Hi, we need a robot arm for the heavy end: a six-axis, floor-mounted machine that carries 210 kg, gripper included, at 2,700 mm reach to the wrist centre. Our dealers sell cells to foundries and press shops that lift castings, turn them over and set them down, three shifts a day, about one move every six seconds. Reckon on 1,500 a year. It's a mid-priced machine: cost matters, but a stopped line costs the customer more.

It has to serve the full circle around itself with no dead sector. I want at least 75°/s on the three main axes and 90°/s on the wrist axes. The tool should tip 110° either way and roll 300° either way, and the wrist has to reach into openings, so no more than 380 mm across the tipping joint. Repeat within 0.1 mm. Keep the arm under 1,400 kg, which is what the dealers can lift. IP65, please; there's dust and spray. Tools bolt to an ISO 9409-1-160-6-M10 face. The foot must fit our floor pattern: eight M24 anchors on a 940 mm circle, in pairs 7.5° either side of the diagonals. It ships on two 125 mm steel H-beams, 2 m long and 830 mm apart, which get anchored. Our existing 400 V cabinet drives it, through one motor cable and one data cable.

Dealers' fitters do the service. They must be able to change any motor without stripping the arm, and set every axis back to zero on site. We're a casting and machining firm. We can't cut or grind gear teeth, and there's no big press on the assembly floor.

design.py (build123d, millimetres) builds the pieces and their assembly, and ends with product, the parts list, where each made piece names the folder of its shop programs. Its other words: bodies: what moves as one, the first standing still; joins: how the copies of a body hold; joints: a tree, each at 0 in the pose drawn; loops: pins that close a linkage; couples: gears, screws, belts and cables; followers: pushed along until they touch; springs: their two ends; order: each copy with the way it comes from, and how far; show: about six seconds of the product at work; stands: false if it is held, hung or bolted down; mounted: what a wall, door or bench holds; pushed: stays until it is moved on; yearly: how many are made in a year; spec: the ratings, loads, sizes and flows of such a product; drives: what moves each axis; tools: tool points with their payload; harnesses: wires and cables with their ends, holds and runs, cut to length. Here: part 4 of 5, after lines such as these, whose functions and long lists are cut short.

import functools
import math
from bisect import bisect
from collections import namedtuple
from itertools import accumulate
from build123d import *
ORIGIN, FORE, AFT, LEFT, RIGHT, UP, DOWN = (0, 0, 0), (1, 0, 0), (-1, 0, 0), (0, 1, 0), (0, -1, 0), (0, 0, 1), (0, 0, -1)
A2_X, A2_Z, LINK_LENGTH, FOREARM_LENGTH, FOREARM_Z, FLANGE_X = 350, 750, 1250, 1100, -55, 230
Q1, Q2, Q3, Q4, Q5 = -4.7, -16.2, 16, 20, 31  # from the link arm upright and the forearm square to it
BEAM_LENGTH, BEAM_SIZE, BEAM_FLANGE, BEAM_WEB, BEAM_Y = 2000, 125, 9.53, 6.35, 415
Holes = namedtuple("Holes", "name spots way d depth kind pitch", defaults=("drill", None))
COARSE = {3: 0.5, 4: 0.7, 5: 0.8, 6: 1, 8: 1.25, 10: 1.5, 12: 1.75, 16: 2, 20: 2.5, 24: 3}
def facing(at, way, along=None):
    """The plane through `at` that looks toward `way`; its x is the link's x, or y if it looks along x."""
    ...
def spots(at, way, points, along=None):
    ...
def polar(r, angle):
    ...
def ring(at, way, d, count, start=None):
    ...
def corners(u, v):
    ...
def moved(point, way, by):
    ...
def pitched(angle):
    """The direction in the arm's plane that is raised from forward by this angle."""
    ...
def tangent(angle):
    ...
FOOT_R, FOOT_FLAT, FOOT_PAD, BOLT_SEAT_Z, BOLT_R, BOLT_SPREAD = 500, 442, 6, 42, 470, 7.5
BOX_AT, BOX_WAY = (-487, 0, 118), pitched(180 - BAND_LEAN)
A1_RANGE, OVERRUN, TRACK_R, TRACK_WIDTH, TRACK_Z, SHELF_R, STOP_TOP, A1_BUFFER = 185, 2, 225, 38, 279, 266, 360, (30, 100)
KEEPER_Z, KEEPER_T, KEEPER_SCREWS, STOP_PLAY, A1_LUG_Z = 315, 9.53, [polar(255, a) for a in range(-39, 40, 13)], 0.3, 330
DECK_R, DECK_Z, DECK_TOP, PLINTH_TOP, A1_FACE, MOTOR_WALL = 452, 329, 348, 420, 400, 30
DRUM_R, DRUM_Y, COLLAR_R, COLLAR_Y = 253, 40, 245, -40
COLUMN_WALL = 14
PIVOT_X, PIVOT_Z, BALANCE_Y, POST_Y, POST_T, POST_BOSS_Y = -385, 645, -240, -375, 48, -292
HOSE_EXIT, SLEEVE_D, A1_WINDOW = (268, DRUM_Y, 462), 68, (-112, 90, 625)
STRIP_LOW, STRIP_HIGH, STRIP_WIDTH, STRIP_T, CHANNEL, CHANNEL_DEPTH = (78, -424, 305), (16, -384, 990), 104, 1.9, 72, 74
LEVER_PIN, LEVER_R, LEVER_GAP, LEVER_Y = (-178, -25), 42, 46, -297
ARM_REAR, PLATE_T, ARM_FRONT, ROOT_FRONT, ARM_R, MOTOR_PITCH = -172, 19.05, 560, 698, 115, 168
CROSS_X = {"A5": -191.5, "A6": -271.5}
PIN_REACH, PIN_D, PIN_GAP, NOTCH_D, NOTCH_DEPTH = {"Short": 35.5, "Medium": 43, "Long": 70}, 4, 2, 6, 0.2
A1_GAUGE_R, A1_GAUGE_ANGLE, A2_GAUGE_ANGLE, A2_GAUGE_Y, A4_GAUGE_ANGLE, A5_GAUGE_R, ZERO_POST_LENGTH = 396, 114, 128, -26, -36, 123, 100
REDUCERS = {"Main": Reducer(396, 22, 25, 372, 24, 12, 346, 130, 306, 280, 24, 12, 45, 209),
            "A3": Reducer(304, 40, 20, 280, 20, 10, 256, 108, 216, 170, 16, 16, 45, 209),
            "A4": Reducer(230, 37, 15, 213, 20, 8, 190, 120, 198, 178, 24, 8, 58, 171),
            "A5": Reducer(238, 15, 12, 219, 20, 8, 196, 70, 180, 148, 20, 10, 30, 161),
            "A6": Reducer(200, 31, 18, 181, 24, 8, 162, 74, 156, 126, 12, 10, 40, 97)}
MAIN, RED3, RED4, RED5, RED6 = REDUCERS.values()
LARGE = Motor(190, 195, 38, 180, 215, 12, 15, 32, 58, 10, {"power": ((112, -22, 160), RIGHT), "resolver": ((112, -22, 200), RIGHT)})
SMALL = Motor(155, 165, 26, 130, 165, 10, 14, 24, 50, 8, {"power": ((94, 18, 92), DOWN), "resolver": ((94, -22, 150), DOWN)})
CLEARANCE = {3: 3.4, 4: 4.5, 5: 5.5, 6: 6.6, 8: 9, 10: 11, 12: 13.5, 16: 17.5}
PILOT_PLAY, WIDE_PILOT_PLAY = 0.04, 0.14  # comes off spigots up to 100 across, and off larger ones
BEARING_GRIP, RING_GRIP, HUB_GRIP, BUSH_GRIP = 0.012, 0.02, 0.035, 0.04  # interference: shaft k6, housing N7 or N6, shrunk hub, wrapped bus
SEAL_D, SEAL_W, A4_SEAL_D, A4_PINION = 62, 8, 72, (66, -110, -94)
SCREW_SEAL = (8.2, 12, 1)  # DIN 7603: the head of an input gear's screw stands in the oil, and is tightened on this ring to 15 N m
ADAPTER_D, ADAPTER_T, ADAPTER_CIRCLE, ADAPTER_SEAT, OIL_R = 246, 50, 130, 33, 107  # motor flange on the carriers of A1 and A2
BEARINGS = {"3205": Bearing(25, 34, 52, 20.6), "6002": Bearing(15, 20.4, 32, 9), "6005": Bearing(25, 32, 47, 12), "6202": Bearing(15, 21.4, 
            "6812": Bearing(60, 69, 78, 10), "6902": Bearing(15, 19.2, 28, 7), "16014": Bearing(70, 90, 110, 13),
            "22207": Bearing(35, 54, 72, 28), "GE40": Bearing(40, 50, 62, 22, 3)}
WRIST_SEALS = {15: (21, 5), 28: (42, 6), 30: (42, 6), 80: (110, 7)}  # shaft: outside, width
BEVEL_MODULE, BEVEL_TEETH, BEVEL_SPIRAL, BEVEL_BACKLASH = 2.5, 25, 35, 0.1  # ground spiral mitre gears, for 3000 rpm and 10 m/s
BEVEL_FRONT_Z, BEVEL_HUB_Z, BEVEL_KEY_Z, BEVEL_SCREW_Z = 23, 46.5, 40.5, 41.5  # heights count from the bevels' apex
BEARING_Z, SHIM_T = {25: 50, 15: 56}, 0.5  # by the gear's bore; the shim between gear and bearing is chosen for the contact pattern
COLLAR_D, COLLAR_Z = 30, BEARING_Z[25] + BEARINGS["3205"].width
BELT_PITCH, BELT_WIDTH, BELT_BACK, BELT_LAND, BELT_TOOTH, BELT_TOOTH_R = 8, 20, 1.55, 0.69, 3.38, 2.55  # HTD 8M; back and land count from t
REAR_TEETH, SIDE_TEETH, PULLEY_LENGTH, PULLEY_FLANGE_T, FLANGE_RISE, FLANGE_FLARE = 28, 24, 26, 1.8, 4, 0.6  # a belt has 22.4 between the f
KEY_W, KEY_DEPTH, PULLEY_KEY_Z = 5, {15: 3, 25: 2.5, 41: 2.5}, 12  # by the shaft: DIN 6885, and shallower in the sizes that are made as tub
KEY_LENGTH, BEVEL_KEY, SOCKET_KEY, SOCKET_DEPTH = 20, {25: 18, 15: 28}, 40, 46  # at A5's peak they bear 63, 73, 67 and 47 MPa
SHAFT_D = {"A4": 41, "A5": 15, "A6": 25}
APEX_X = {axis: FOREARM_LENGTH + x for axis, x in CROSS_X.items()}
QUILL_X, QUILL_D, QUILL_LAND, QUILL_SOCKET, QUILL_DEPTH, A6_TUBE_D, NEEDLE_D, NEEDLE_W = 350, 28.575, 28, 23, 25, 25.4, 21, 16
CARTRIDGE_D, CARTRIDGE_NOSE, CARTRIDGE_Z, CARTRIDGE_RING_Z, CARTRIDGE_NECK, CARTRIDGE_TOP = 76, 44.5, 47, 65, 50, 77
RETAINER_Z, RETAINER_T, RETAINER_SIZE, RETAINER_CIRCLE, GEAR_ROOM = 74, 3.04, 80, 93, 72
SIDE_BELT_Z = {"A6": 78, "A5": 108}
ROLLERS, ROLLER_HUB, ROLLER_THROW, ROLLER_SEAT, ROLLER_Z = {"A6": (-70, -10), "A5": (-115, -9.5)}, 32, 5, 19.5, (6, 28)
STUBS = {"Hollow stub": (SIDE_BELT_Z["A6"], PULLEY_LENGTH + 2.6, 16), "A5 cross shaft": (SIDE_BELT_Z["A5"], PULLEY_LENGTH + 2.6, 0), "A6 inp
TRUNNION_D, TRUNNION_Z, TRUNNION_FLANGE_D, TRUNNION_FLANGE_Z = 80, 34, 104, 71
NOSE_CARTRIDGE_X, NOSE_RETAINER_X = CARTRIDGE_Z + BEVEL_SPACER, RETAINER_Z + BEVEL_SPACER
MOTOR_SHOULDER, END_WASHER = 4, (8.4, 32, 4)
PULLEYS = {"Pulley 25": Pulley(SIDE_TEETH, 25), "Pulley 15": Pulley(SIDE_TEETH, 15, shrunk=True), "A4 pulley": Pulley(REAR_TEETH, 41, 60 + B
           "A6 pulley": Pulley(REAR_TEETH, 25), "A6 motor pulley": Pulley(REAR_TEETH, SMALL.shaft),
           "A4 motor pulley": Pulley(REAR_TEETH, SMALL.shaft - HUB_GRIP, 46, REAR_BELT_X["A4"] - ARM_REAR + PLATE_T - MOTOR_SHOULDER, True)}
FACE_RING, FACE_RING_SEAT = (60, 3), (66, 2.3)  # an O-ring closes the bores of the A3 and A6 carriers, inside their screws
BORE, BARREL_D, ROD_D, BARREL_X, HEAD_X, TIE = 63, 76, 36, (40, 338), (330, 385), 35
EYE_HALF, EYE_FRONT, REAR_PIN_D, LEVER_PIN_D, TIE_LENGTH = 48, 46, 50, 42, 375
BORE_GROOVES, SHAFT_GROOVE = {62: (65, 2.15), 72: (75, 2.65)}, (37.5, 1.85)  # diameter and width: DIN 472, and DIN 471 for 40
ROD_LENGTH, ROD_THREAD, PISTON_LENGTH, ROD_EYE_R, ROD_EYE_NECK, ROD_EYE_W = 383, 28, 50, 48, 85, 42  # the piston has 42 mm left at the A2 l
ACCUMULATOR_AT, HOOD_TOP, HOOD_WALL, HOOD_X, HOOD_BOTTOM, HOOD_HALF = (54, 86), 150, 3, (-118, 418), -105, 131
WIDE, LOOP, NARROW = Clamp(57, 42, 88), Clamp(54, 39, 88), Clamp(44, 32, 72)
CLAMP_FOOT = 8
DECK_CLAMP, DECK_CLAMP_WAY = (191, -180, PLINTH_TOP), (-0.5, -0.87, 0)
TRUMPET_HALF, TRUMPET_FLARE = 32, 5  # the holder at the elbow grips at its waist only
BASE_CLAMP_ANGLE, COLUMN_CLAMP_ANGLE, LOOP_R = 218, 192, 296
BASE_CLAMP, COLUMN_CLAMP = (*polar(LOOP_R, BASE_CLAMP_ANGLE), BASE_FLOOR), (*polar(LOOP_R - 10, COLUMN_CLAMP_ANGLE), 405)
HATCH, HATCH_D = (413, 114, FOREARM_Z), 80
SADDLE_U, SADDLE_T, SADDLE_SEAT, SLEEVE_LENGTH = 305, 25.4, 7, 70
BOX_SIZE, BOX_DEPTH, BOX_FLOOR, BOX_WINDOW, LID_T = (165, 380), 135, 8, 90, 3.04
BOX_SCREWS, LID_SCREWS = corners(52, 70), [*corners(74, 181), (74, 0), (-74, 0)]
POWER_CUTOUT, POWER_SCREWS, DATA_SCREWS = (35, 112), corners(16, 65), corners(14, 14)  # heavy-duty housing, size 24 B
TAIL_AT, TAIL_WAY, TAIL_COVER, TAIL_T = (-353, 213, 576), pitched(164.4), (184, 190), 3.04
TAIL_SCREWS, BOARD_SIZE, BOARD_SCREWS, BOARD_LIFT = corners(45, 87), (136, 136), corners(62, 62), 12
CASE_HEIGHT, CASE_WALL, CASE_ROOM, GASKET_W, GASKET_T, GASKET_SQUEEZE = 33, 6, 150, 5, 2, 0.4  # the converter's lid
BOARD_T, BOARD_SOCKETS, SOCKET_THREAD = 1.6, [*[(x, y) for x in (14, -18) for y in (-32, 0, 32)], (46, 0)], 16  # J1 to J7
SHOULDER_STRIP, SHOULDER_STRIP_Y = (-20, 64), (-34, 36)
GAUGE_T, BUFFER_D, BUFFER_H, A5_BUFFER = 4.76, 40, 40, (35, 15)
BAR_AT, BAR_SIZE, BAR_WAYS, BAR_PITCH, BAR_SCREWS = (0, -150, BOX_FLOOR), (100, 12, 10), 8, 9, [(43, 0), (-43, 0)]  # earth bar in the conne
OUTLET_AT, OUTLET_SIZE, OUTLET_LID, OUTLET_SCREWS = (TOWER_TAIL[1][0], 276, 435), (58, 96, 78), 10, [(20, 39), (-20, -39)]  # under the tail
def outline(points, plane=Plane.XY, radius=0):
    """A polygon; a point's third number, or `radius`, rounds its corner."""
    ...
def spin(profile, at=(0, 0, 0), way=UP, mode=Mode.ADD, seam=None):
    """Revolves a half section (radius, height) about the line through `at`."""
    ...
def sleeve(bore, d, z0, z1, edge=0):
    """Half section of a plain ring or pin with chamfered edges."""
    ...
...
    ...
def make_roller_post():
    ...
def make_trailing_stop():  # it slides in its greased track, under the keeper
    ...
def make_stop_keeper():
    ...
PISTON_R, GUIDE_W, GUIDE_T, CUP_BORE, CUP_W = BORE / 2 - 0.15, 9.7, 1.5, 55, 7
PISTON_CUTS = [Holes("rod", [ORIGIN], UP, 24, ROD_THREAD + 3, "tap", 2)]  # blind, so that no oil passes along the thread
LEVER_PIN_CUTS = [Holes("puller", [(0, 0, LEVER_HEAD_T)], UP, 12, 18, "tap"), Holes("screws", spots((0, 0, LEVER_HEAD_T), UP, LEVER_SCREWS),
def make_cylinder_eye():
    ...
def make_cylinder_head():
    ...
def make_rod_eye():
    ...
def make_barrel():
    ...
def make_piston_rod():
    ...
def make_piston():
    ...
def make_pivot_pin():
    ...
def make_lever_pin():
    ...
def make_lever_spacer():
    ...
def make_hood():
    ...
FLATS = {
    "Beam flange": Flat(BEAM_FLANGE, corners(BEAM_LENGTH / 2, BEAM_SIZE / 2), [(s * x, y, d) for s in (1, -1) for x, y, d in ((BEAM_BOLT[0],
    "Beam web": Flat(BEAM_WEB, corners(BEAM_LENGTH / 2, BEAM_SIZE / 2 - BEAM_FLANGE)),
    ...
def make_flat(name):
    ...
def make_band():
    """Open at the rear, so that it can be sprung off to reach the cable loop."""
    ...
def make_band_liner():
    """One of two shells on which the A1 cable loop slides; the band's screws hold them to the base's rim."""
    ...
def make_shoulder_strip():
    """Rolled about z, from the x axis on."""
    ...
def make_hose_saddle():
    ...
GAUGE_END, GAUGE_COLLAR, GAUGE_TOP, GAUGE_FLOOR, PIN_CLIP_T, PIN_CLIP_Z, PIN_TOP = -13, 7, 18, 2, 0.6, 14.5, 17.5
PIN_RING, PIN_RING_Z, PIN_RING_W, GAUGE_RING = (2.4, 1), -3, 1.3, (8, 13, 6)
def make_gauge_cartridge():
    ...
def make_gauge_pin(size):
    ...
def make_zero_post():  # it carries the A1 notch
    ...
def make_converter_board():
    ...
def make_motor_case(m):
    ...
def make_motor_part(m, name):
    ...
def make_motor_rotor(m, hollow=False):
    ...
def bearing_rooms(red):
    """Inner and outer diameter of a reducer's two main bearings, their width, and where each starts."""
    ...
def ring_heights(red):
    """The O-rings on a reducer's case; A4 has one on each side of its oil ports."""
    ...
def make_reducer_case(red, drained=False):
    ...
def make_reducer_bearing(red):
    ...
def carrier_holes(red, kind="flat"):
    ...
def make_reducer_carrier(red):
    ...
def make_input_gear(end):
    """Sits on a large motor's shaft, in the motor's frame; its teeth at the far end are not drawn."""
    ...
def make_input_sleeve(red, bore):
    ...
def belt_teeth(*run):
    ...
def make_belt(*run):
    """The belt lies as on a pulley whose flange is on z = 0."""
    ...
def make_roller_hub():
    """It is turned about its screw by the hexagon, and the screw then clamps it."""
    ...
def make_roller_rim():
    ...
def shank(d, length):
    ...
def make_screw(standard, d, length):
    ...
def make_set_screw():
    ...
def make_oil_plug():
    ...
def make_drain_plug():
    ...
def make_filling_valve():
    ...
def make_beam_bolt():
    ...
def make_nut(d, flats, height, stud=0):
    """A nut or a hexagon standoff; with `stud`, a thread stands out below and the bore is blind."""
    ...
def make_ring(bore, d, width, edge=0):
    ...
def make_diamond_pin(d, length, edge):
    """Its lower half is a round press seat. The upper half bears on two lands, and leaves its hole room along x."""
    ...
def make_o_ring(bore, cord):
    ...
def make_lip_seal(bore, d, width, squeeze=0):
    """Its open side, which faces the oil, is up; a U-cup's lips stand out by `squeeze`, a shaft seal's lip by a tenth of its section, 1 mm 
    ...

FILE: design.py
def make_gasket():
    with BuildPart() as gasket:
        with BuildSketch():
            RectangleRounded(CASE_ROOM + 2 * GASKET_W, CASE_ROOM + 2 * GASKET_W, 8 + GASKET_W)
            RectangleRounded(CASE_ROOM, CASE_ROOM, 8, mode=Mode.SUBTRACT)
        extrude(amount=GASKET_T)
    return gasket.part


def make_gauge_spring():
    wire, length = 0.5, PIN_CLIP_Z - GAUGE_FLOOR
    with BuildPart() as spring:
        with BuildLine():
            coil = Helix((length - wire) / 8, length - wire, 2.6, (0, 0, wire / 2))
        with BuildSketch(Plane(coil @ 0, z_dir=coil % 0)):
            Circle(wire / 2)
        sweep(is_frenet=True)
    return spring.part


def make_pin_clip():
    with BuildPart() as clip:
        spin(sleeve(2.3, 6, 0, PIN_CLIP_T))
        extrude(outline([(0, -0.97), (4, -0.97), (4, 0.97), (0, 0.97)]), PIN_CLIP_T, mode=Mode.SUBTRACT)
    return clip.part


def make_gauge_cap():
    return turned([(7, GAUGE_COLLAR), (9, GAUGE_COLLAR), (9, 19), (7, 21), (0, 21), (0, GAUGE_TOP + 0.5), (7, GAUGE_TOP + 0.5)])


def make_circlip(bore, d, thickness, gap=12):
    with BuildPart() as clip:
        spin(sleeve(bore, d, 0, thickness))
        extrude(outline([(0, 0), polar(d, -gap), polar(d, gap)]), thickness, mode=Mode.SUBTRACT)
    return clip.part


def make_key(length):
    with BuildPart() as key:
        with BuildSketch():
            SlotOverall(length, KEY_W)
        extrude(amount=KEY_W)
    return key.part


def make_hose_clamp(clamp):
    """A hinged holder: the hose runs along x, and the foot lies on z = 0."""
    r = clamp.bore / 2
    with BuildPart() as holder:
        extrude(outline(corners(16, clamp.pitch / 2 + 9), radius=6), CLAMP_FOOT)
        extrude(outline(corners(15, 0.7 * r)), clamp.height)
        spin([(0, -17), (r + 8, -17), (r + 8, -12), (r + 5, -11), (r + 5, 11), (r + 8, 12), (r + 8, 17), (0, 17)], (0, 0, clamp.height), FORE)
        extrude(outline(corners(9, 0.55 * r), Plane.XY.offset(clamp.height), 3), r + 15, taper=3)  # latch
        spin(sleeve(0, clamp.bore, -18, 18), (0, 0, clamp.height), FORE, Mode.SUBTRACT)
        machine([Holes("screws", [(0, s * clamp.pitch / 2, CLAMP_FOOT) for s in (1, -1)], UP, CLEARANCE[6], CLAMP_FOOT, "flat")])
    return holder.part


def make_flared_clamp():
    """Both mouths are trumpets, so that the hose leans out of them; the latch and its screw lie between guard ribs."""
    r, axis = WIDE.bore / 2, (0, 0, WIDE.height)
    with BuildPart() as holder:
        add(make_hose_clamp(WIDE))
        for way in (FORE, AFT):
            spin([(r, 16), (r + 5, 16), (r + TRUMPET_FLARE + 4, TRUMPET_HALF, 1.5), (r, TRUMPET_HALF)], axis, way)
            spin([(0, 0), (r, 0), (r, 17, 80), (r + TRUMPET_FLARE, TRUMPET_HALF), (0, TRUMPET_HALF)], axis, way, Mode.SUBTRACT)
            extrude(outline([(-20, r + 1), (-18, r + 32, 8), (18, r + 32, 8), (20, r + 1)], facing(moved(axis, way, 12), FORE, LEFT).offset(-2)), 4)
        spin([(0, 0), (6.5, 0), (6.5, 8, 1), (0, 8)], moved(axis, UP, r + 15))
    return holder.part


def make_hose_sleeve():
    return turned([(WIDE.bore / 2, -COLUMN_WALL), (SLEEVE_D / 2 + 0.2, -COLUMN_WALL), (SLEEVE_D / 2 + 0.2, 0), (38, 0), (38, 8), (35, 12), (35, SLEEVE_LENGTH - 10),
                   (32, SLEEVE_LENGTH), (WIDE.bore / 2, SLEEVE_LENGTH)])


def make_box_grommet():
    r = BOX_WINDOW / 2 + 1.5
    return turned([(LOOP.bore / 2, -24), (34, -24), (36, -4), (r, 0), (r, BOX_FLOOR), (r + 4, BOX_FLOOR), (r + 4, BOX_FLOOR + 3), (36, BOX_FLOOR + 3), (LOOP.bore / 2, 0)])


def make_hatch_cap():
    r = HATCH_D / 2 + 1.2
    return turned([(0, 0), (r - 4, 0), (r - 4, -12), (r - 2, -12), (r, -10), (r, 0), (53, 0), (52, 6, 4), (0, 8)])


def make_buffer(d, height, nose=4):
    return turned([*shank(8, 11), (d / 2, 0), (d / 2, height, nose), (0, height)])


def make_accumulator():  # bladder and gas valve are not drawn
    return turned([(4, -14), (9, -14), (9, 0), (18, 0), (18, 12), (44, 30, 20), (44, 255, 36), (0, 255), (0, 250), (39, 250, 31), (39, 34, 16), (4, 14)])


def make_pressure_gauge():
    return turned([*shank(16, 10), (11, 0), (11, 6), (20, 6), (20, 24, 2), (0, 24)])


def make_bellows():  # its small end rides on the rod here
    folds = [(30 - 6 * (k % 2), 12 + 7 * k) for k in range(10)]
    return turned([(25, 0), (28.1, 0), (28.1, 6), *folds, (21, 82), (21, 88), (ROD_D / 2 + 0.1, 88), (ROD_D / 2 + 0.1, 81), *[(r - 2.5, z) for r, z in folds[::-1]], (25, 6)])


def make_power_socket():
    """A heavy-duty bulkhead socket, size 24 B, with its locking levers; the panel's face is z = 0."""
    u, v = POWER_CUTOUT[0] / 2, POWER_CUTOUT[1] / 2
    with BuildPart() as socket:
        extrude(outline(corners(u + 4, v + 14), radius=4), 8)
        extrude(outline(corners(u + 1, v + 2), radius=5), 30)
        extrude(outline(corners(u - 0.5, v - 0.5), radius=4), -10)
        extrude(outline(corners(u - 3, v - 3), Plane.XY.offset(14), 3), 16, mode=Mode.SUBTRACT)
        with Locations((0, v + 5, 24), (0, -v - 5, 24)):
            Box(2 * u + 8, 8, 10)
        machine([Holes("screws", spots(ORIGIN, DOWN, POWER_SCREWS), DOWN, 4, 8, "flat")])
    return socket.part


def make_earth_bar():
    """The wires go in along y, each under its own clamping screw."""
    (length, width, height), ways = BAR_SIZE, [(k - (BAR_WAYS - 1) / 2) * BAR_PITCH for k in range(BAR_WAYS)]
    with BuildPart() as bar:
        extrude(outline(corners(length / 2, width / 2)), height)
        for x in ways:
            spin([(0, 0), (3.5, 0), (3.5, 3, 1), (0, 3)], (x, 0, height))
        machine([Holes("ways", [(x, width / 2, height / 2) for x in ways], LEFT, 6.2, width - 1, "flat"), Holes("screws", spots((0, 0, height), UP, BAR_SCREWS), UP, CLEARANCE[6], height, "flat")])
    return bar.part


def make_outlet_box():
    """Its floor lies on z = 0; the screws that hold it stand in wells outside the sealed room."""
    u, v, height = OUTLET_SIZE[0] / 2, OUTLET_SIZE[1] / 2, OUTLET_SIZE[2]
    with BuildPart() as box:
        extrude(outline(corners(u, v), radius=6), height - OUTLET_LID - 0.6)
        extrude(outline(corners(u - 1, v - 1), radius=5), height - OUTLET_LID)
        extrude(outline(corners(u, v), Plane.XY.offset(height - OUTLET_LID), 6), OUTLET_LID)
        fillet(box.faces().sort_by(Axis.Z)[-1].edges(), 3)
        extrude(outline(corners(u - 3, v - 17), Plane.XY.offset(3), 3), height - 6, mode=Mode.SUBTRACT)
        machine([Holes("wells", spots((0, 0, height), UP, OUTLET_SCREWS), UP, 10, height - 8, "flat"), Holes("screws", spots((0, 0, 8), UP, OUTLET_SCREWS), UP, CLEARANCE[5], 8, "flat")])
    return box.part


def make_converter_socket():
    """It stands on the board; its shoulder, which holds an O-ring, lies on the panel at z = 0."""
    return turned([(0, -BOARD_LIFT), (6.5, -BOARD_LIFT), (6.5, -5), (10, -5), (10, 0), (SOCKET_THREAD / 2, 0), (SOCKET_THREAD / 2, 10), (6, 10), (6, 2), (4, 2), (4, 9), (0, 9)])


def make_data_socket():
    with BuildPart() as socket:
        extrude(outline(corners(19, 19), radius=4), 8)
        spin([(0, -12), (12, -12), (12, 28), (9.5, 28), (9.5, 14), (0, 14)])
        machine([Holes("screws", spots(ORIGIN, DOWN, DATA_SCREWS), DOWN, 4, 8, "flat")])
    return socket.part


BASE = Pos(0, 0, BEAM_SIZE) * Rot(0, 0, -90)
COLUMN = BASE * Rot(0, 0, Q1)
LINK = COLUMN * Pos(A2_X, 0, A2_Z) * Rot(0, Q2, 0)
FOREARM = LINK * Pos(0, 0, LINK_LENGTH) * Rot(0, Q3, 0)
WRIST = FOREARM * Pos(FOREARM_LENGTH, 0, FOREARM_Z) * Rot(Q4, 0, 0)
SWING = WRIST * Rot(0, Q5, 0)
SPAN = (Pos(A2_X - PIVOT_X, 0, A2_Z - PIVOT_Z) * Rot(0, Q2, 0) * Pos(LEVER_PIN[0], 0, LEVER_PIN[1])).position
CYLINDER = COLUMN * Pos(PIVOT_X, BALANCE_Y, PIVOT_Z) * Rot(0, -math.degrees(math.atan2(SPAN.Z, SPAN.X)), 0)
ROD = CYLINDER * Pos(SPAN.length, 0, 0)


def on(frame, at=ORIGIN, way=UP, along=None):
    return frame * facing(at, way, along).location


def point(frame, p=ORIGIN):
    return [round(v, 4) for v in (frame * Pos(*p)).position]


def heading(frame, way=UP):
    return [round(v, 7) for v in ((frame * Pos(*way)).position - frame.position).normalized()]


def lifted(frame, z, way=UP):
    return on(frame, (0, 0, z), way)


# ================================================================ pieces, copies and the order of assembly
ORANGE, BLACK, RUST_RED = "#f26a1e paint", "#1d1d1f paint", "#7d3238 paint"
WASHER_T, WRIST_WASHER_T = 3, 1.6
# Socket screws are class 12.9. Screws, set screws and the piston rod's threads get locking compound; the faces of motor flanges, plates and covers get flange sealant.
PIECES, PLACES, SHAPES, JOINS = {}, {}, {}, []
BODIES = {"base": []}


def made(name, material, finish, shape, *sizes, **more):
    PIECES[name] = {"folder": name.lower().replace(" ", "_"), "material": material, "finish": finish, **more}
    SHAPES[name] = functools.partial(shape, *sizes)


def bought(name, sold_as, shape, *sizes, **more):
    PIECES[name] = {"bought": sold_as, **more}
    SHAPES[name] = functools.partial(shape, *sizes)


def thread(d, start, end, male=False, pitch=None):
    return {"male": male, "d": d, "pitch": pitch or COARSE[d], "from": start, "to": end}


def tapped(cuts):
    return [thread(h.d, p, moved(p, h.way, -h.depth), pitch=h.pitch) for h in cuts if isinstance(h, Holes) and h.kind == "tap" for p in h.spots]


def copy(piece, body, place):
    PLACES.setdefault(piece, []).append(place)
    BODIES.setdefault(body, []).append(name := f"{piece}-{len(PLACES[piece])}")
    return name


def step(names, frame, way=UP, travel=60):
    return {"put": [names] if isinstance(names, str) else names, "from": heading(frame, way), "travel": travel}


def fit(piece, body, place, way=UP, travel=60, pressed_in=None):
    """One copy, which comes from `way` in its own frame."""
    name = copy(piece, body, place)
    if pressed_in:
        JOINS.append([name, pressed_in, "press"])
    return step(name, place, way, travel)


def by_way_of(move, frame, *legs):
    """The same step with its whole way, from the place outward."""
    return {"put": move["put"], "path": [moved(ORIGIN, heading(frame, way), length) for way, length in legs]}


def group(name, steps, frame, way=UP, travel=300):
    return [{"group": name, "steps": steps}, step("@" + name, frame, way, travel)]


def screws(d, length, body, frame, points, way=UP, kind="Screw"):
    piece, standard = f"{kind} M{d}x{length}", "ISO7380" if kind == "Button screw" else "ISO4762"
    bought(piece, f"{standard} M{d}x{length}", make_screw, standard, d, length, finish={"Screw": "blackened steel", "Painted screw": ORANGE, "Button screw": "zinc steel", "Earth screw": "zinc steel"}[kind])
    return step([copy(piece, body, on(frame, p, way)) for p in points], frame, way, length + 1)


def at_height(points, z):
    return [(p[0], p[1], z) for p in points]


IRON, CAST_ALLOY, BAR_ALLOY, SHAFT_STEEL, FREE_STEEL = "ductile iron", "aluminium A356", "aluminium 6061-T6", "alloy steel 42CrMo4", "free-cutting steel 11SMnPb30"

for name, material, shape, cuts in (("Base", IRON, make_base, BASE_CUTS), ("Column", IRON, make_column, COLUMN_CUTS), ("Link arm", CAST_ALLOY, make_link_arm, LINK_CUTS),
                                    ("Forearm", CAST_ALLOY, make_forearm, FOREARM_CUTS), ("Wrist body", CAST_ALLOY, make_wrist_body, WRIST_CUTS),
                                    ("Swing housing", CAST_ALLOY, make_swing_housing, SWING_CUTS), ("Wrist cover", CAST_ALLOY, make_wrist_cover, COVER_CUTS),
                                    ("Wrist root", BAR_ALLOY, make_wrist_root, ROOT_CUTS), ("Motor plate", BAR_ALLOY, make_motor_plate, PLATE_CUTS),
                                    ("Motor flange", BAR_ALLOY, make_motor_flange, ADAPTER_CUTS), ("Wrist cap", BAR_ALLOY, make_wrist_cap, CAP_CUTS)):
    made(name, material, ORANGE, shape, threads=tapped(cuts))
made("Connector box", CAST_ALLOY, BLACK, make_connector_box, threads=tapped(BOX_CUTS))
made("Converter lid", CAST_ALLOY, BLACK, make_converter_lid)
made("Tool flange", SHAFT_STEEL, "blackened steel", make_tool_flange, threads=tapped(TOOL_CUTS))
made("Cartridge", "steel C45", "steel", make_cartridge)
made("Trunnion", SHAFT_STEEL, "steel", make_trunnion)
made("Bevel spacer", FREE_STEEL, "steel", make_bevel_spacer)
made("Pivot shaft", SHAFT_STEEL, "steel", make_pivot_shaft)
for axis in SHAFT_D:
    made(f"{axis} long shaft", SHAFT_STEEL, "ground steel", make_long_shaft, axis)
made("A6 quill", SHAFT_STEEL, "steel", make_quill)
made("Roller post", FREE_STEEL, "zinc steel", make_roller_post)
made("Trailing stop", SHAFT_STEEL, "blackened steel", make_trailing_stop, threads=tapped(STOP_CUTS))
made("Stop keeper", "structural steel S355", "zinc steel", make_stop_keeper)
for name in STUBS:
    made(name, SHAFT_STEEL, "steel", make_stub, name)
for name in PULLEYS:
    made(name, "aluminium 7075-T6", "aluminium", make_pulley, name, threads=tapped(pulley_cuts(name)))
made("Cylinder eye", "aluminium 7075-T6", "black anodised aluminium", make_cylinder_eye, threads=tapped(EYE_CUTS))
made("Cylinder head", "aluminium 7075-T6", "black anodised aluminium", make_cylinder_head, threads=tapped(HEAD_CUTS))
made("Rod eye", IRON, ORANGE, make_rod_eye, threads=tapped(ROD_EYE_CUTS))
made("Barrel", "structural steel S355", "blackened steel", make_barrel)
made("Piston rod", SHAFT_STEEL, "chrome", make_piston_rod, threads=[thread(24, (0, 0, -4), (0, 0, -ROD_THREAD), True, 2), thread(24, (0, 0, ROD_LENGTH + 4), (0, 0, ROD_LENGTH + ROD_THREAD), True, 2)])
made("Piston", "cast iron", "steel", make_piston, threads=tapped(PISTON_CUTS))
made("Pivot pin", SHAFT_STEEL, "blackened steel", make_pivot_pin)
made("Lever pin", SHAFT_STEEL, "blackened steel", make_lever_pin, threads=tapped(LEVER_PIN_CUTS))
made("Lever spacer", FREE_STEEL, "zinc steel", make_lever_spacer)
made("Hood", "ABS", "#202022 plastic", make_hood)
for name, material, finish in (("Beam flange", "mild steel S235", RUST_RED), ("Beam web", "mild steel S235", RUST_RED), ("Channel strip", "steel DC01", "#55565a paint"),
                               ("Connector plate", "steel DC01", BLACK), ("Tail cover", "steel DC01", BLACK), ("Cross retainer", "steel DC01", "zinc steel"),
                               ("Square retainer", "steel DC01", "zinc steel"), ("Gauge plate", "mild steel S235", "zinc steel")):
    made(name, material, finish, make_flat, name, threads=tapped(FLATS[name].cuts))
made("Band", "steel DC01", "#2a2a2b paint", make_band, flexible=True)
made("Band liner", "PP", "black plastic", make_band_liner)
made("Shoulder strip", "steel DC01", "#0e0f12 paint", make_shoulder_strip)
made("Hose saddle", "acetal (POM)", "black plastic", make_hose_saddle)
made("Gauge cartridge", FREE_STEEL, "zinc steel", make_gauge_cartridge, threads=[thread(8, (0, 0, -3), (0, 0, GAUGE_END), True, 1), thread(14, (0, 0, GAUGE_COLLAR + 3), (0, 0, GAUGE_TOP), True, 1)])
for size in PIN_REACH:
    made(f"{size} gauge pin", SHAFT_STEEL, "ground steel", make_gauge_pin, size)
made("Zero post", FREE_STEEL, "zinc steel", make_zero_post, threads=[thread(10, (0, 0, -3), (0, 0, -16), True)])
made("Converter board", "FR4", "green", make_converter_board)

for size, m, sold_as, kg in (("Large", LARGE, "AC servo motor 190 square, 400 V, 26 N m, 14 A, 3000 rpm, with resolver and 24 V brake of 48 N m", (6.5, 9.5, 4.5, 3.3, 0.2)),
                             # without gas in the counterbalance, the A2 brake holds the arm alone
                             ("A2", LARGE, "AC servo motor 190 square, 400 V, 26 N m, 14 A, 3000 rpm, with resolver and 24 V, 1.5 A brake of 70 N m", (6.5, 9.5, 4.5, 3.3, 0.2)),
                             ("Small", SMALL, "AC servo motor 155 square, 400 V, 12 N m, 7 A, 3000 rpm, with resolver and 24 V brake of 22 N m", (3.6, 4.6, 2.1, 1.6, 0.1))):
    bought(f"{size} motor case", sold_as, make_motor_case, m, material="aluminium", finish=BLACK, grams=1000 * kg[0])
    bought(f"{size} motor stator", sold_as, make_motor_part, m, "stator", material="steel", finish="copper", grams=1000 * kg[1])
    bought(f"{size} motor rotor", sold_as, make_motor_rotor, m, material="steel", finish="steel", grams=1000 * kg[2], threads=[thread(8, (0, 0, -m.shaft_length), (0, 0, 20 - m.shaft_length))])
    bought(f"{size} motor brake", sold_as, make_motor_part, m, "brake", material="steel", finish="zinc steel", grams=1000 * kg[3])
    bought(f"{size} motor resolver", sold_as, make_motor_part, m, "resolver", material="steel", finish="brass", grams=1000 * kg[4])
bought("Small motor hollow rotor", sold_as, make_motor_rotor, SMALL, True, material="steel", finish="steel", grams=2000)  # the A5 motor is ordered with a keyed socket
# At full reach A1 carries a tilting moment of 12 kN m at rest, 19 with A2 at its peak torque, and 23 when the A2 brake stops the arm.
for (size, red), (torque, tilt), kg in zip(REDUCERS.items(), ((7000, 15), (4400, 7), (1700, 3.9), (1600, 2.5), (900, 1.7)), ((21, 50, 1.5), (9.5, 21, 0.6), (6.5, 11, 0.4), (4.5, 7, 0.25), (3.5, 5, 0.18))):
    sold_as = f"cycloidal reducer {red.flange_d} x {red.length}, {torque} N m, ratio {red.ratio}, with seals and main bearings for a tilting moment of {tilt} kN m ({2 * tilt:g} peak)"
    sold_as += ", supplied with a mastering port in its case and the zero notch in its carrier" * (red in (RED4, RED6))
    if red is MAIN:
        bought("Drained reducer case", sold_as, make_reducer_case, red, True, material="steel", finish=ORANGE, grams=1000 * kg[0])
    if red is RED4:
        bought("A4 reducer seal", sold_as, make_lip_seal, red.input_d, A4_SEAL_D, SEAL_W, material="rubber FKM", finish="black rubber", grams=22)
    bought(f"{size} reducer case", sold_as, make_reducer_case, red, material="steel", finish=ORANGE, grams=1000 * kg[0])
    bought(f"{size} reducer carrier", sold_as, make_reducer_carrier, red, material="steel", finish=ORANGE, grams=1000 * kg[1], threads=tapped(carrier_holes(red, "tap")))
    bought(f"{size} reducer bearing", sold_as, make_reducer_bearing, red, material="bearing steel", finish="ground steel", grams=1000 * kg[2])
    gear = (make_input_gear, {"Main": 172, "A3": 212}[size]) if size in ("Main", "A3") else (make_input_sleeve, red, SHAFT_D[size])
    bought(f"{size} reducer input gear", sold_as, *gear, material="steel", finish="ground steel", grams={"Main": 1400, "A3": 1900, "A4": 400, "A5": 160, "A6": 230}[size])
    bought(f"{size} O-ring", f"ORING {red.body_d - 5}x3", make_o_ring, red.body_d - 5, 3, material="rubber FKM", finish="black rubber")
for name, bore, hand in (("Bevel gear 25", 25, "right"), ("Bevel gear 25 left", 25, "left"), ("Bevel gear 15", 15, "left")):
    bought(name, f"spiral mitre gear, module {BEVEL_MODULE}, {BEVEL_TEETH} teeth, {hand} hand, case-hardened, teeth ground, 30 N m, bore {bore} H7 with keyway and set screw thread",
           make_bevel_gear, bore, 1 if hand == "right" else -1, material="case-hardening steel 16MnCr5", finish="ground steel", grams={25: 255, 15: 320}[bore], threads=tapped(bevel_cuts(bore)))
for name, *run in (("Rear belt", REAR_TEETH, MOTOR_PITCH, None), *[(f"{axis} belt", SIDE_TEETH, -x, ROLLERS[axis]) for axis, x in CROSS_X.items()]):
    length = belt_teeth(*run) * BELT_PITCH
    bought(name, f"timing belt HTD 8M, high-power, 1100 N, 20 wide, endless, {length} long, {length // BELT_PITCH} teeth", make_belt, *run,
           material="rubber", finish="black rubber", grams=round(0.096 * length), flexible=True)
sold_as = f"eccentric toothed idler HTD 8M, {SIDE_TEETH} teeth, 22 wide, with sealed ball bearing, throw {ROLLER_THROW}, for M8"
bought("Roller hub", sold_as, make_roller_hub, material="steel", finish="zinc steel", grams=165)
bought("Roller rim", sold_as, make_roller_rim, material="steel", finish="blackened steel", grams=270)
SPECIAL_BEARINGS = {"3205": ("double-row angular contact ball bearing 3205, 25 x 52 x 20.6, 21.6 kN", 90), "6812": ("ball bearing 6812-2RS, 60 x 78 x 10, 11.4 kN", 52),
                    "16014": ("deep groove ball bearing 16014, 70 x 110 x 13, 29 kN, static 25 kN", 220), "22207": ("sealed spherical roller bearing 22207-2RS, 35 x 72 x 28, greased, 88 kN", 250),
                    "GE40": ("spherical plain bearing GE40 UK-2RS, 40 x 62 x 28, hard chrome on PTFE fabric, sealed, 277 kN", 150)}
for name, b in BEARINGS.items():  # those outside the oil are sealed (2RS)
    sold_as, grams = SPECIAL_BEARINGS.get(name, (f"BEARING {name}", 0))
    more = {"material": "bearing steel", "grams": grams} if grams else {}
    bought(f"Bearing {name} inner ring", sold_as, make_ring, b.bore, b.between, b.width + 2 * b.proud, finish="ground steel", **more)
    bought(f"Bearing {name} outer ring", sold_as, make_ring, b.between + 0.06, b.d, b.width, finish="ground steel", **more)
bought("Needle bearing", "drawn cup needle bearing HK1516-2RS, 15 x 21 x 16", make_ring, 15.03, NEEDLE_D, NEEDLE_W, material="bearing steel", finish="steel", grams=15)
for bore, d in ((15, 21), (25, 35)):
    bought(f"Shim {bore}", f"shim ring DIN 988 {bore} x {d} x {SHIM_T}", make_ring, bore + 0.1, d, SHIM_T, material="steel", finish="steel", grams=round(0.003 * bore * bore, 1))
for bore, (d, width) in WRIST_SEALS.items():
    bought(f"Shaft seal {bore}", f"rotary shaft seal {bore} x {d} x {width}, type A, FKM", make_lip_seal, bore, d, width, material="rubber FKM", finish="black rubber", grams=round(0.05 * d * width))
bought("Face O-ring", "ORING 60x3", make_o_ring, *FACE_RING, material="rubber FKM", finish="black rubber")
for name, d in (("Cartridge O-ring", CARTRIDGE_D), ("Trunnion O-ring", TRUNNION_D), ("Cap O-ring", CAP_PILOT)):
    bought(name, f"ORING {d - 4}x2.5", make_o_ring, d - 4, 2.5, material="rubber FKM", finish="black rubber")
bought("Rod bush", "PTFE-lined plain bush 36 x 40 x 30", make_ring, ROD_D + 0.04, 40 + BUSH_GRIP, 30, material="steel", finish="bronze", grams=54)
bought("Shaft seal", "rotary shaft seal 45 x 62 x 8, type A, FKM", make_lip_seal, 45, SEAL_D, SEAL_W, material="rubber FKM", finish="black rubber", grams=25)
bought("Screw seal", "flat sealing ring DIN 7603 8 x 12 x 1, copper, for M8", make_ring, *SCREW_SEAL, material="copper", finish="copper", grams=0.5)
bought("Rod seal", "rod seal 36 x 44 x 7, polyurethane U-cup, 400 bar", make_lip_seal, ROD_D, ROD_D + 8, 7, 0.4, material="TPU", finish="blue plastic", grams=3)
bought("Rod wiper", "rod wiper 36 x 44 x 5, polyurethane, press-in", make_lip_seal, ROD_D, ROD_D + 8, 5, 0.3, material="TPU", finish="blue plastic", grams=3)
bought("Barrel seal", f"ORING {BARREL_D - 4}x2.5", make_o_ring, BARREL_D - 4, 2.5, material="rubber NBR", finish="black rubber")
bought("Stub plug", "sealing plug 16 x 8", make_ring, 0, 18, 8, 1.5, material="rubber NBR", finish="black rubber", grams=2)
bought("Piston seal", "piston seal 63 x 55 x 7, polyurethane U-cup, 400 bar", make_lip_seal, CUP_BORE, BORE, CUP_W, 0.4, material="TPU", finish="blue plastic", grams=5)
bought("Guide band", "split piston guide ring 63 x 60 x 9.7, bronze-filled PTFE", make_circlip, BORE - 2 * GUIDE_T, BORE - 0.04, GUIDE_W, 2, material="PTFE", finish="bronze", grams=8, flexible=True)
for d, groove, outer, thickness in ((15, 14.3, 18.7, 1), (25, 23.9, 29.9, 1.2), (40, SHAFT_GROOVE[0], 46.3, 1.75)):
    bought(f"Circlip {d}", f"shaft circlip DIN 471 {d} x {thickness}", make_circlip, groove, outer, thickness, material="spring steel", finish="blackened steel", grams=round(0.0035 * d * d, 1), flexible=True)
for d, groove, inner, thickness in ((32, 33.7, 27.3, 1.2), (52, 55, 45.6, 2), (62, BORE_GROOVES[62][0], 54, 2), (72, BORE_GROOVES[72][0], 62.2, 2.5)):
    bought(f"Bore circlip {d}", f"bore circlip DIN 472 {d} x {thickness}", make_circlip, inner, groove, thickness, 18, material="spring steel", finish="blackened steel", grams=round(0.003 * d * d, 1), flexible=True)
bought("Pin clip", "DIN6799 2.3", make_pin_clip, finish="blackened steel", flexible=True)
bought("Pin O-ring", "ORING 2.4x1", make_o_ring, *PIN_RING, material="rubber FKM", finish="black rubber")
bought("Gauge seal", "flat sealing ring 8 x 13 x 6, FKM", make_ring, *GAUGE_RING, material="rubber FKM", finish="black rubber", grams=1)
bought("Gauge spring", "compression spring 0.5 x 5.7, 8 coils, free length 18", make_gauge_spring, material="spring steel", finish="steel", grams=0.2)
bought("Gauge cap", "screw cap M14x1 with sealing liner", make_gauge_cap, material="brass", finish="nickel", grams=14, threads=[thread(14, (0, 0, GAUGE_COLLAR), (0, 0, GAUGE_TOP + 0.5), pitch=1)])
bought("Set screw", "ISO4026 M5x6", make_set_screw, finish="blackened steel")
bought("Dowel", "ISO2338 6x20", make_ring, 0, 6, 20, 0.5, finish="ground steel")
for name, (d, length), grams in (("Diamond dowel", (6, 20), 3.6), ("Wrist dowel", WRIST_DOWEL, 5.1), ("Elbow dowel", HEAD_DOWEL, 51)):
    bought(name, f"diamond locating pin {d} s6 x {length}, head {d - PILOT_PLAY:g}, hardened and ground", make_diamond_pin, d, length, d / 10, material="steel", finish="ground steel", grams=grams)
bought("End washer", "shaft end washer M8, 8.4 x 32 x 4", make_ring, *END_WASHER, material="steel", finish="blackened steel", grams=23)
bought("Wrist washer", "ISO7089 M8", make_ring, 8.4, 16, WRIST_WASHER_T, finish=ORANGE)  # 300 HV
bought("Drain plug", "taper screw plug DIN 906 M12x1.5", make_drain_plug, material="steel", finish="zinc steel", grams=7, threads=[thread(12, ORIGIN, (0, 0, -10), True, 1.5)])
for name, finish in (("Oil plug", "zinc steel"), ("Painted plug", ORANGE)):
    bought(name, "screw plug DIN 908 M16x1.5 with seal", make_oil_plug, material="steel", finish=finish, grams=24, threads=[thread(16, ORIGIN, (0, 0, -12), True, 1.5)])
bought("Beam bolt", "ISO4017 M20x90", make_beam_bolt, finish="zinc steel")
bought("Beam washer", "large washer M20, 21 x 44 x 4", make_ring, 21, 44, 4, material="steel", finish="zinc steel", grams=37)
bought("Carrier washer", "ISO7089 M16", make_ring, 17, 30, WASHER_T, finish=ORANGE)  # 300 HV; they spread the preload over the aluminium
bought("Hood washer", "large washer M6, 6.4 x 18 x 1.6", make_ring, 6.4, 18, 1.6, material="steel", finish="zinc steel", grams=3)
bought("Beam nut", "ISO4032 M20", make_nut, 20, 30, 18, finish="zinc steel")
bought("Tie rod", f"ROD M12x{TIE_LENGTH}", turned, [*shank(12, TIE_LENGTH), (0, 0)], finish="zinc steel")  # class 10.9
bought("Tie nut", "ISO4032 M12", make_nut, 12, 18, 10.8, finish="zinc steel")
POST_LENGTH = HOOD_TOP - EYE_HALF
bought("Hood standoff", f"hexagon standoff M6 x {POST_LENGTH}, male-female", make_nut, 6, 13, POST_LENGTH, 10, material="steel", finish="zinc steel", grams=115,
       threads=[thread(6, ORIGIN, (0, 0, -10), True), thread(6, (0, 0, POST_LENGTH), (0, 0, POST_LENGTH - 14))])
bought("Board standoff", f"hexagon standoff M4 x {BOARD_LIFT}", make_nut, 4, 7, BOARD_LIFT, material="brass", finish="nickel", grams=3, threads=[thread(4, ORIGIN, (0, 0, BOARD_LIFT))])
bought("Wide hose clamp", "hinged conduit holder, size 42", make_hose_clamp, WIDE, material="PA6", finish="black plastic", grams=95)
bought("Flared hose clamp", "hinged conduit holder with trumpet mouths, size 42", make_flared_clamp, material="PA6", finish="black plastic", grams=140)
bought("Loop hose clamp", "hinged conduit holder, size 40", make_hose_clamp, LOOP, material="PA6", finish="black plastic", grams=90)
bought("Narrow hose clamp", "hinged conduit holder, size 33", make_hose_clamp, NARROW, material="PA6", finish="black plastic", grams=70)
bought("Hose sleeve", "conduit grommet, size 42", make_hose_sleeve, material="rubber", finish="black rubber", grams=60)
bought("Box grommet", "split cable entry 90 for conduit size 40, with sealing insert, IP65", make_box_grommet, material="rubber", finish="black rubber", grams=90)
bought("Hatch cap", "sealing cap 80", make_hatch_cap, material="rubber NBR", finish="black rubber", grams=80)
bought("Lid gasket", f"flat gasket {CASE_ROOM + 2 * GASKET_W} square, {GASKET_W} x {GASKET_T}, EPDM", make_gasket, material="rubber EPDM", finish="black rubber", grams=8)
for name, (d, height), finish in (("Buffer", (BUFFER_D, BUFFER_H), ORANGE), ("A5 buffer", A5_BUFFER, "black rubber")):
    bought(name, f"stop buffer {d} x {height}, M8", make_buffer, d, height, material="TPU", finish=finish, grams=10 + round(d * d * height / 1060), threads=[thread(8, ORIGIN, (0, 0, -11), True)])
bought("A1 buffer", "single-use crash buffer 30 x 100, M8, steel crush tube, 60 kN over 65 mm, 3.9 kJ", make_buffer, *A1_BUFFER, 10, material="steel", finish="zinc steel", grams=240,
       threads=[thread(8, ORIGIN, (0, 0, -11), True)])
bought("Accumulator", "bladder accumulator 1 l, 330 bar, M18x1.5 with seal", make_accumulator, material="steel", finish=BLACK, grams=2700, threads=[thread(18, ORIGIN, (0, 0, -14), True, 1.5)])
bought("Pressure gauge", "pressure gauge 40 mm, 400 bar, back entry M16x1.5 with seal", make_pressure_gauge, material="steel", finish="stainless steel", grams=110, threads=[thread(16, ORIGIN, (0, 0, -10), True, 1.5)])
bought("Filling valve", "test coupling with check valve and cap, 630 bar, M16x1.5 with seal", make_filling_valve, material="steel", finish="zinc steel", grams=80, threads=[thread(16, ORIGIN, (0, 0, -10), True, 1.5)])
bought("Rod bellows", "rod bellows 36 x 60 x 88", make_bellows, material="rubber NBR", finish="black rubber", grams=45)
bought("Motor socket", "heavy-duty modular socket, size 24 B, 830 V, six modules of 3 x 40 A (to 10 mm2) and 4 x 10 A (to 2.5 mm2), frame with two leading earth contacts (to 10 mm2)", make_power_socket,
       material="aluminium", finish="grey paint", grams=420,
       threads=tapped([Holes("", spots(ORIGIN, DOWN, POWER_SCREWS), DOWN, 4, 8, "tap")]))

bought("Earth bar", "brass earth bar, 8 screw terminals for 1.5 to 16 mm2, two holes for M6", make_earth_bar, material="brass", finish="brass", grams=85)
bought("Outlet box", "die-cast terminal box 58 x 96 x 78 with lid, IP66", make_outlet_box, material="aluminium", finish=BLACK, grams=390)
bought("Data socket", "M23 flange socket, 12 poles", make_data_socket, material="brass", finish="nickel", grams=90, threads=tapped([Holes("", spots(ORIGIN, DOWN, DATA_SCREWS), DOWN, 4, 8, "tap")]))
for name, poles, gender in (("Resolver socket", 8, "female"), ("Converter data socket", 12, "male")):
    bought(name, f"circular connector M12 A, {poles} pins, {gender}, screened, for a board, rear mount M16x1.5 with O-ring, IP67", make_converter_socket, material="brass", finish="nickel", grams=18,
           threads=[thread(SOCKET_THREAD, ORIGIN, (0, 0, 10), True, 1.5)])
bought("Socket nut", "locknut M16x1.5, 19 x 3", make_nut, SOCKET_THREAD, 19, 3, material="brass", finish="nickel", grams=3, threads=[thread(SOCKET_THREAD, ORIGIN, (0, 0, 3), pitch=1.5)])

MOTORS, REDUCER_COPIES, GAUGE_PLACES, SPRINGS = {}, {}, {}, []


def reducer(axis, size, place, case_body, carrier_body, length, kind="Painted screw", sleeve_at=None):
    """The reducer goes into its bore with its O-ring on, and is screwed down by its flange."""
    red = REDUCERS[size]
    parts = [copy("Drained reducer case" if axis == "A1" else f"{size} reducer case", case_body, place), copy(f"{size} reducer carrier", carrier_body, place),
             *[copy(f"{size} reducer bearing", case_body, lifted(place, z)) for z in bearing_rooms(red)[3]]]
    if red is RED4:  # its input sleeve is sealed against the case and against the carrier
        parts += [copy("A4 reducer seal", case_body, lifted(place, -red.length - SEAL_W - 1)), copy("A4 reducer seal", carrier_body, lifted(place, 41 - red.length, DOWN))]
    if sleeve_at:
        parts.append(copy(f"{size} reducer input gear", *sleeve_at))
    REDUCER_COPIES[axis] = parts
    sealed = [{"put": list(parts)}, *[fit(f"{size} O-ring", case_body, lifted(place, z), DOWN, red.length + 5) for z in ring_heights(red)[::-1]]]
    return [*group(f"{axis} reducer", sealed, place, UP, red.length + 5), screws(red.screw, length, case_body, place, ring((0, 0, -red.flange_z), UP, red.circle, red.count), kind=kind)]


def motor(axis, size, place, body, rotor_body, rotor="rotor"):
    parts = [copy(f"{size} motor case", body, place), copy(f"{size} motor {rotor}", rotor_body, place), *[copy(f"{size} motor {part}", body, place) for part in ("stator", "brake", "resolver")]]
    MOTORS[axis] = (parts, place, SMALL if size == "Small" else LARGE)
    return parts


def main_motor(axis, size, place, body):
    """The input gear is screwed onto the motor's shaft, and both go through the seal into the reducer."""
    rotor, length = f"{axis} rotor", {"Main": 130, "A3": 170}[size]
    head = lifted(place, -42 - length)
    steps = [{"put": motor(axis, "A2" if axis == "A2" else "Large", place, body, rotor)}, fit(f"{size} reducer input gear", rotor, place, DOWN), fit("Screw seal", rotor, head, DOWN), screws(8, length, rotor, head, [ORIGIN], DOWN)]
    REDUCER_COPIES[axis].append(steps[1]["put"][0])
    return [*group(f"{axis} motor", steps, place, UP, 260), screws(12, 30, body, place, ring((0, 0, LARGE.flange_t), UP, LARGE.circle, 4))]


def column_joint(axis, place):
    """The column's side of A1 and A2: carrier screws, motor flange, seal, motor and oil plugs."""
    top, flange = lifted(place, ADAPTER_T), fit("Motor flange", "column", place)
    bolts = screws(12, 45, "column", place, ring((0, 0, MOTOR_WALL - 1), UP, MAIN.carrier_circle, MAIN.carrier_count), kind="Painted screw")
    legs = [(UP, 85), ((-1, -1, 0), 90), (UP, 600)] if axis == "A1" else [(LEFT, 300)]
    return [by_way_of(bolts, COLUMN, *legs), by_way_of(flange, COLUMN, *legs), screws(10, 50, "column", place, ADAPTER_CUTS[2].spots),
            fit("Shaft seal", "column", lifted(top, SEAL_W - 20, DOWN), DOWN, pressed_in=flange["put"][0]), *main_motor(axis, "Main", top, "column"),
            step([copy("Oil plug", "column", on(top, p)) for p in ring(ORIGIN, UP, 2 * OIL_R, 2, 90)], top)]


def gauge(axis, size, body, frame):
    """Pin, spring and cartridge are clipped together, and screwed in over the plate."""
    seat, moves = on(frame, *GAUGES[axis], {"A1": tangent(A1_GAUGE_ANGLE), "A4": UP, "A5": UP, "A6": UP}.get(axis)), f"{axis} gauge pin"
    place, travel = lifted(seat, GAUGE_T), PIN_REACH[size] + 25
    lower, upper = [fit("Pin clip", moves, lifted(place, z), AFT, 8) for z in (GAUGE_END - PIN_CLIP_T, PIN_CLIP_Z)]
    spring = fit("Gauge spring", body, lifted(place, GAUGE_FLOOR), DOWN, travel)
    GAUGE_PLACES[axis] = body, moves, place
    SPRINGS.append({"copy": spring["put"][0], "from": [body, point(place, (0, 0, GAUGE_FLOOR))], "to": [moves, point(place, (0, 0, PIN_CLIP_Z))]})
    cartridge = [{"put": [copy(f"{size} gauge pin", moves, place)]}, upper, spring, fit("Pin O-ring", moves, lifted(place, PIN_RING_Z), DOWN, travel),
                 fit("Gauge cartridge", body, place, DOWN, travel), lower, fit("Gauge seal", body, lifted(seat, (GAUGE_T - GAUGE_RING[2]) / 2), DOWN, travel)]
    return [fit("Gauge plate", body, seat, travel=20), *group(f"{axis} gauge", cartridge, place, UP, travel), fit("Gauge cap", body, place, travel=15)]


def oil_plugs(name, body, frame):
    return [fit("Oil plug", body, on(frame, *plug), travel=20) for plug in OIL_PLUGS[name]]


CLAMPS = {}


def hose_clamp(name, size, body, place, way=UP):
    clamp, holder = {"Wide": WIDE, "Flared": WIDE, "Loop": LOOP, "Narrow": NARROW}[size], fit(f"{size} hose clamp", body, place, travel=30)
    CLAMPS[name] = {"by": holder["put"][0], "at": point(place, (0, 0, clamp.height)), "along": heading(place, FORE)}
    return [holder, screws(6, 18, body, place, [(0, s * clamp.pitch / 2, CLAMP_FOOT) for s in (1, -1)])]


def key(body, shaft, d, z, length=KEY_LENGTH):
    piece = "Key" if length == KEY_LENGTH else f"Key {length}"
    bought(piece, f"parallel key DIN6885 A {KEY_W} x {KEY_W} x {length}, steel C45", make_key, length, material="steel", finish="steel", grams=round(0.19 * length, 1))
    return fit(piece, body, on(shaft, keyseat(d, z).at, FORE, UP), travel=8)


def set_screw(body, hub, bore, z):
    return fit("Set screw", body, on(hub, (0, bore / 2 + 6, z), LEFT), travel=32)


def bearing(name, inner_body, outer_body, place, shaft, way=UP, travel=80, housing=None):
    """Its rings are pressed onto `shaft` and into `housing`; a ring without one floats."""
    rings = [copy(f"Bearing {name} inner ring", inner_body, lifted(place, -BEARINGS[name].proud)), copy(f"Bearing {name} outer ring", outer_body, place)]
    JOINS.extend([name, seat, "press"] for name, seat in zip(rings, (shaft, housing)) if seat)
    return step(rings, place, way, travel)


def dowel_pair(body, frame, places, pressed_in):
    """A round pin, and a diamond pin that is relieved toward it."""
    along = Vector(places[0]) - Vector(places[1])
    return [fit(piece, body, on(frame, p, UP, along), pressed_in=pressed_in) for piece, p in zip(("Dowel", "Diamond dowel"), places)]


def geared_end(body, fixed, place, shaft, collar, gear, cartridge="Cartridge", spacer=0):
    """The cartridge with bearing, circlip and seals, then a shim and a keyed bevel gear, go onto a shaft from its end at the apex."""
    nest, low = copy(cartridge, fixed, place * Pos(0, 0, spacer)), BEARING_Z[25] + spacer
    steps = [{"put": [nest]}, bearing("3205", body, fixed, lifted(place, low), shaft, DOWN, 40, nest), fit("Bore circlip 52", fixed, lifted(place, low, DOWN), travel=20)]
    if collar:
        steps += [fit(f"Shaft seal {collar}", fixed, lifted(place, CARTRIDGE_TOP, DOWN), DOWN, 10, nest), fit(f"{cartridge} O-ring", fixed, lifted(place, CARTRIDGE_RING_Z), DOWN, 35)]
    spaced = [fit("Bevel spacer", body, lifted(place, low, DOWN), travel=40)] if spacer else []
    return [*group(f"{body} cartridge", steps, place, DOWN, 60), *spaced, fit("Shim 25", body, lifted(place, BEARING_Z[25], DOWN), travel=30),
            by_way_of(key(body, place, 25, BEVEL_KEY_Z, BEVEL_KEY[25]), place, (FORE, 5), (DOWN, 40)), fit(gear, body, place, DOWN), set_screw(body, place, 25, BEVEL_SCREW_Z)]


def stub(piece, body, fixed, place, cartridge="Cartridge", collar=COLLAR_D, gear="Bevel gear 25"):
    """Over the last 10 mm a right-hand gear turns a little, as its spiral teeth slide into its mate's."""
    shaft = copy(piece, body, place)
    built, move = group(body, [{"put": [shaft]}, *geared_end(body, fixed, place, shaft, collar, gear, cartridge, spacer_on(piece)), key(body, place, 25, STUBS[piece][0] + PULLEY_KEY_Z)], place, UP, 150)
    return [built, move if "left" in gear else {**by_way_of(move, place, (UP, 10), (UP, 140)), "lead": 480, "at": point(place)}]


def side_pulley(bore, body, place, z, flange_outside, shrunk_on=None):
    hub = lifted(place, z + PULLEY_LENGTH, DOWN) if flange_outside else lifted(place, z)
    locked = [] if shrunk_on else [set_screw(body, hub, bore, PULLEY_LENGTH / 2)]
    return [fit(f"Pulley {bore}", body, hub, DOWN if flange_outside else UP, 80, shrunk_on), *locked, fit(f"Circlip {bore}", body, lifted(place, z + PULLEY_LENGTH))]


def roller(axis, length):
    place = ROLLER_PLACES[axis]
    parts = [copy("Roller hub", "wrist", place), copy("Roller rim", f"{axis} roller", place * Rot(0, 0, ROLLER_TURNS[axis]))]
    return [step(parts, place), screws(8, length, "wrist", place, [(-ROLLER_THROW, 0, ROLLER_SEAT)])]


def first(body, piece):
    return next(name for name in BODIES[body] if name.startswith(piece))


def beam(s):
    frame = BASE * Rot(0, 0, 90 - 90 * s) * Pos(0, BEAM_Y, 0)
    low, web, top = copy("Beam flange", "base", lifted(frame, -BEAM_SIZE)), copy("Beam web", "base", on(frame, (0, -BEAM_WEB / 2, -BEAM_SIZE / 2), LEFT)), copy("Beam flange", "base", lifted(frame, -BEAM_FLANGE))
    JOINS.extend([[low, web, "weld"], [top, web, "weld"]])
    return group(f"beam {s}", [{"put": [low]}, step(web, frame), step(top, frame)], frame, DOWN, 50)


# ---------------------------------------------------------------- base
BOX, TAIL = on(BASE, BOX_AT, BOX_WAY, UP), on(COLUMN, TAIL_AT, TAIL_WAY, UP)
LID, BAR = lifted(BOX, BOX_DEPTH), on(BOX, BAR_AT)
A1_PLACE, A2_PLACE, A3_PLACE = on(COLUMN, A1_AT, UP, AFT), on(COLUMN, A2_AT, LEFT, AFT), on(FOREARM, A3_AT, RIGHT)
ORDER = [{"put": [copy("Base", "base", BASE)]}, *beam(1), *beam(-1),
         step([copy("Beam bolt", "base", on(BASE, p, DOWN)) for p in at_height(corners(*BEAM_BOLT), -BEAM_FLANGE)], BASE, DOWN, 91),
         step([copy("Beam washer", "base", on(BASE, p)) for p in at_height(corners(*BEAM_BOLT), BOLT_SEAT_Z)], BASE),
         step([copy("Beam nut", "base", on(BASE, p)) for p in at_height(corners(*BEAM_BOLT), BOLT_SEAT_Z + 4)], BASE),
         *reducer("A1", "Main", on(BASE, A1_AT), "base", "column", 55, "Screw"), *hose_clamp("base", "Loop", "base", on(BASE, BASE_CLAMP, UP, tangent(BASE_CLAMP_ANGLE))),
         fit("Drain plug", "base", on(BASE, *A1_DRAIN), travel=15), fit("Zero post", "base", on(BASE, *ZERO_POST), travel=20),
         *group("trailing stop", [{"put": [copy("Trailing stop", "trailing stop", BASE)]}, *[fit("A1 buffer", "trailing stop", on(BASE, *seat), travel=14) for seat in STOP_BUFFERS]], BASE, UP, 130),
         fit("Stop keeper", "base", lifted(BASE, KEEPER_Z)), screws(10, 30, "base", BASE, at_height(KEEPER_SCREWS, KEEPER_Z + KEEPER_T), kind="Button screw"),
         fit("Connector box", "base", BOX), screws(8, 25, "base", BOX, at_height(BOX_SCREWS, BOX_FLOOR)), fit("Box grommet", "base", BOX, travel=165, pressed_in="Connector box-1"),
         fit("Earth bar", "base", BAR, travel=150), screws(6, 18, "base", BAR, at_height(BAR_SCREWS, BAR_SIZE[2]), kind="Earth screw")]
PLACES["Main reducer carrier"][0] = A1_PLACE

# ---------------------------------------------------------------- column
STRIP_PLACE = on(COLUMN, (A2_X, 1, A2_Z), RIGHT, pitched(SHOULDER_STRIP[0]))
ORDER += group("column", [
    {"put": [copy("Column", "column", COLUMN)]}, *hose_clamp("column", "Loop", "column", on(COLUMN, COLUMN_CLAMP, DOWN, tangent(COLUMN_CLAMP_ANGLE))),
    *hose_clamp("deck", "Wide", "column", on(COLUMN, DECK_CLAMP, UP, DECK_CLAMP_WAY)), fit("Hose sleeve", "column", on(COLUMN, HOSE_EXIT, RIGHT), pressed_in="Column-1"),
    step([copy("Buffer", "column", on(COLUMN, p, RIGHT)) for p in A2_BUFFERS], COLUMN, RIGHT),
    fit("Outlet box", "column", on(COLUMN, OUTLET_AT, AFT)), screws(5, 16, "column", on(COLUMN, OUTLET_AT, AFT), at_height(OUTLET_SCREWS, 8)),
    step(copy("Shoulder strip", "column", STRIP_PLACE), COLUMN, pitched(22)),
    *[screws(5, 10, "column", COLUMN, [moved((A2_X, 1, A2_Z), pitched(a), COLLAR_R + STRIP_T)], pitched(a), "Button screw") for a in (SHOULDER_STRIP[0] + 3, SHOULDER_STRIP[1] - 3)]], COLUMN)
ORDER += [*column_joint("A1", A1_PLACE), *gauge("A1", "Short", "column", COLUMN)]

# ---------------------------------------------------------------- link arm
ORDER += group("link arm", [{"put": [copy("Link arm", "link", LINK)]}, *reducer("A2", "Main", on(LINK, ORIGIN, LEFT), "link", "column", 55, "Screw")], LINK, RIGHT)
PLACES["Main reducer carrier"][1] = A2_PLACE
ORDER += [*column_joint("A2", A2_PLACE), *gauge("A2", "Medium", "column", COLUMN)]

# ---------------------------------------------------------------- wrist
AXIS = FOREARM * Pos(0, 0, FOREARM_Z)
SHAFT = on(AXIS, ORIGIN, FORE, LEFT)
# the gears are clocked to stand in mesh, the pulleys and idlers in their belts, and the side pulleys' set screws to face into the loops
A5_SHAFT, A6_SHAFT, ROLLER_TURNS = SHAFT * Rot(0, 0, Q4), SHAFT * Rot(0, 0, Q4 - 180 / BEVEL_TEETH), {"A6": -2.4, "A5": 6.4}
INPUT = {"A5": lifted(A5_SHAFT, APEX_X["A5"], DOWN), "A6": lifted(A6_SHAFT, APEX_X["A6"], DOWN)}
CROSS = {axis: on(WRIST, (CROSS_X[axis], 0, 0), RIGHT, along) for axis, along in (("A5", UP), ("A6", DOWN))}
ROLLER_PLACES = {axis: on(WRIST, (x, SIDE_BELT_Z["A6"] - SIDE_BELT_Z[axis] - RETAINER_Z, z), RIGHT) for axis, (x, z) in ROLLERS.items()}
PIVOT, SLEEVE, NOSE = on(WRIST, ORIGIN, RIGHT), on(WRIST, ORIGIN, RIGHT, DOWN), on(SWING, ORIGIN, FORE) * Rot(0, 0, -Q5)
A5_PLACE, A6_PLACE, SIDE = on(SWING, A5_AT, LEFT), on(SWING, A6_AT, FORE), lifted(PIVOT, RETAINER_Z)
ROUND_SCREWS = ring((0, 0, NOSE_RETAINER_X + RETAINER_T), UP, RETAINER_CIRCLE, 4)
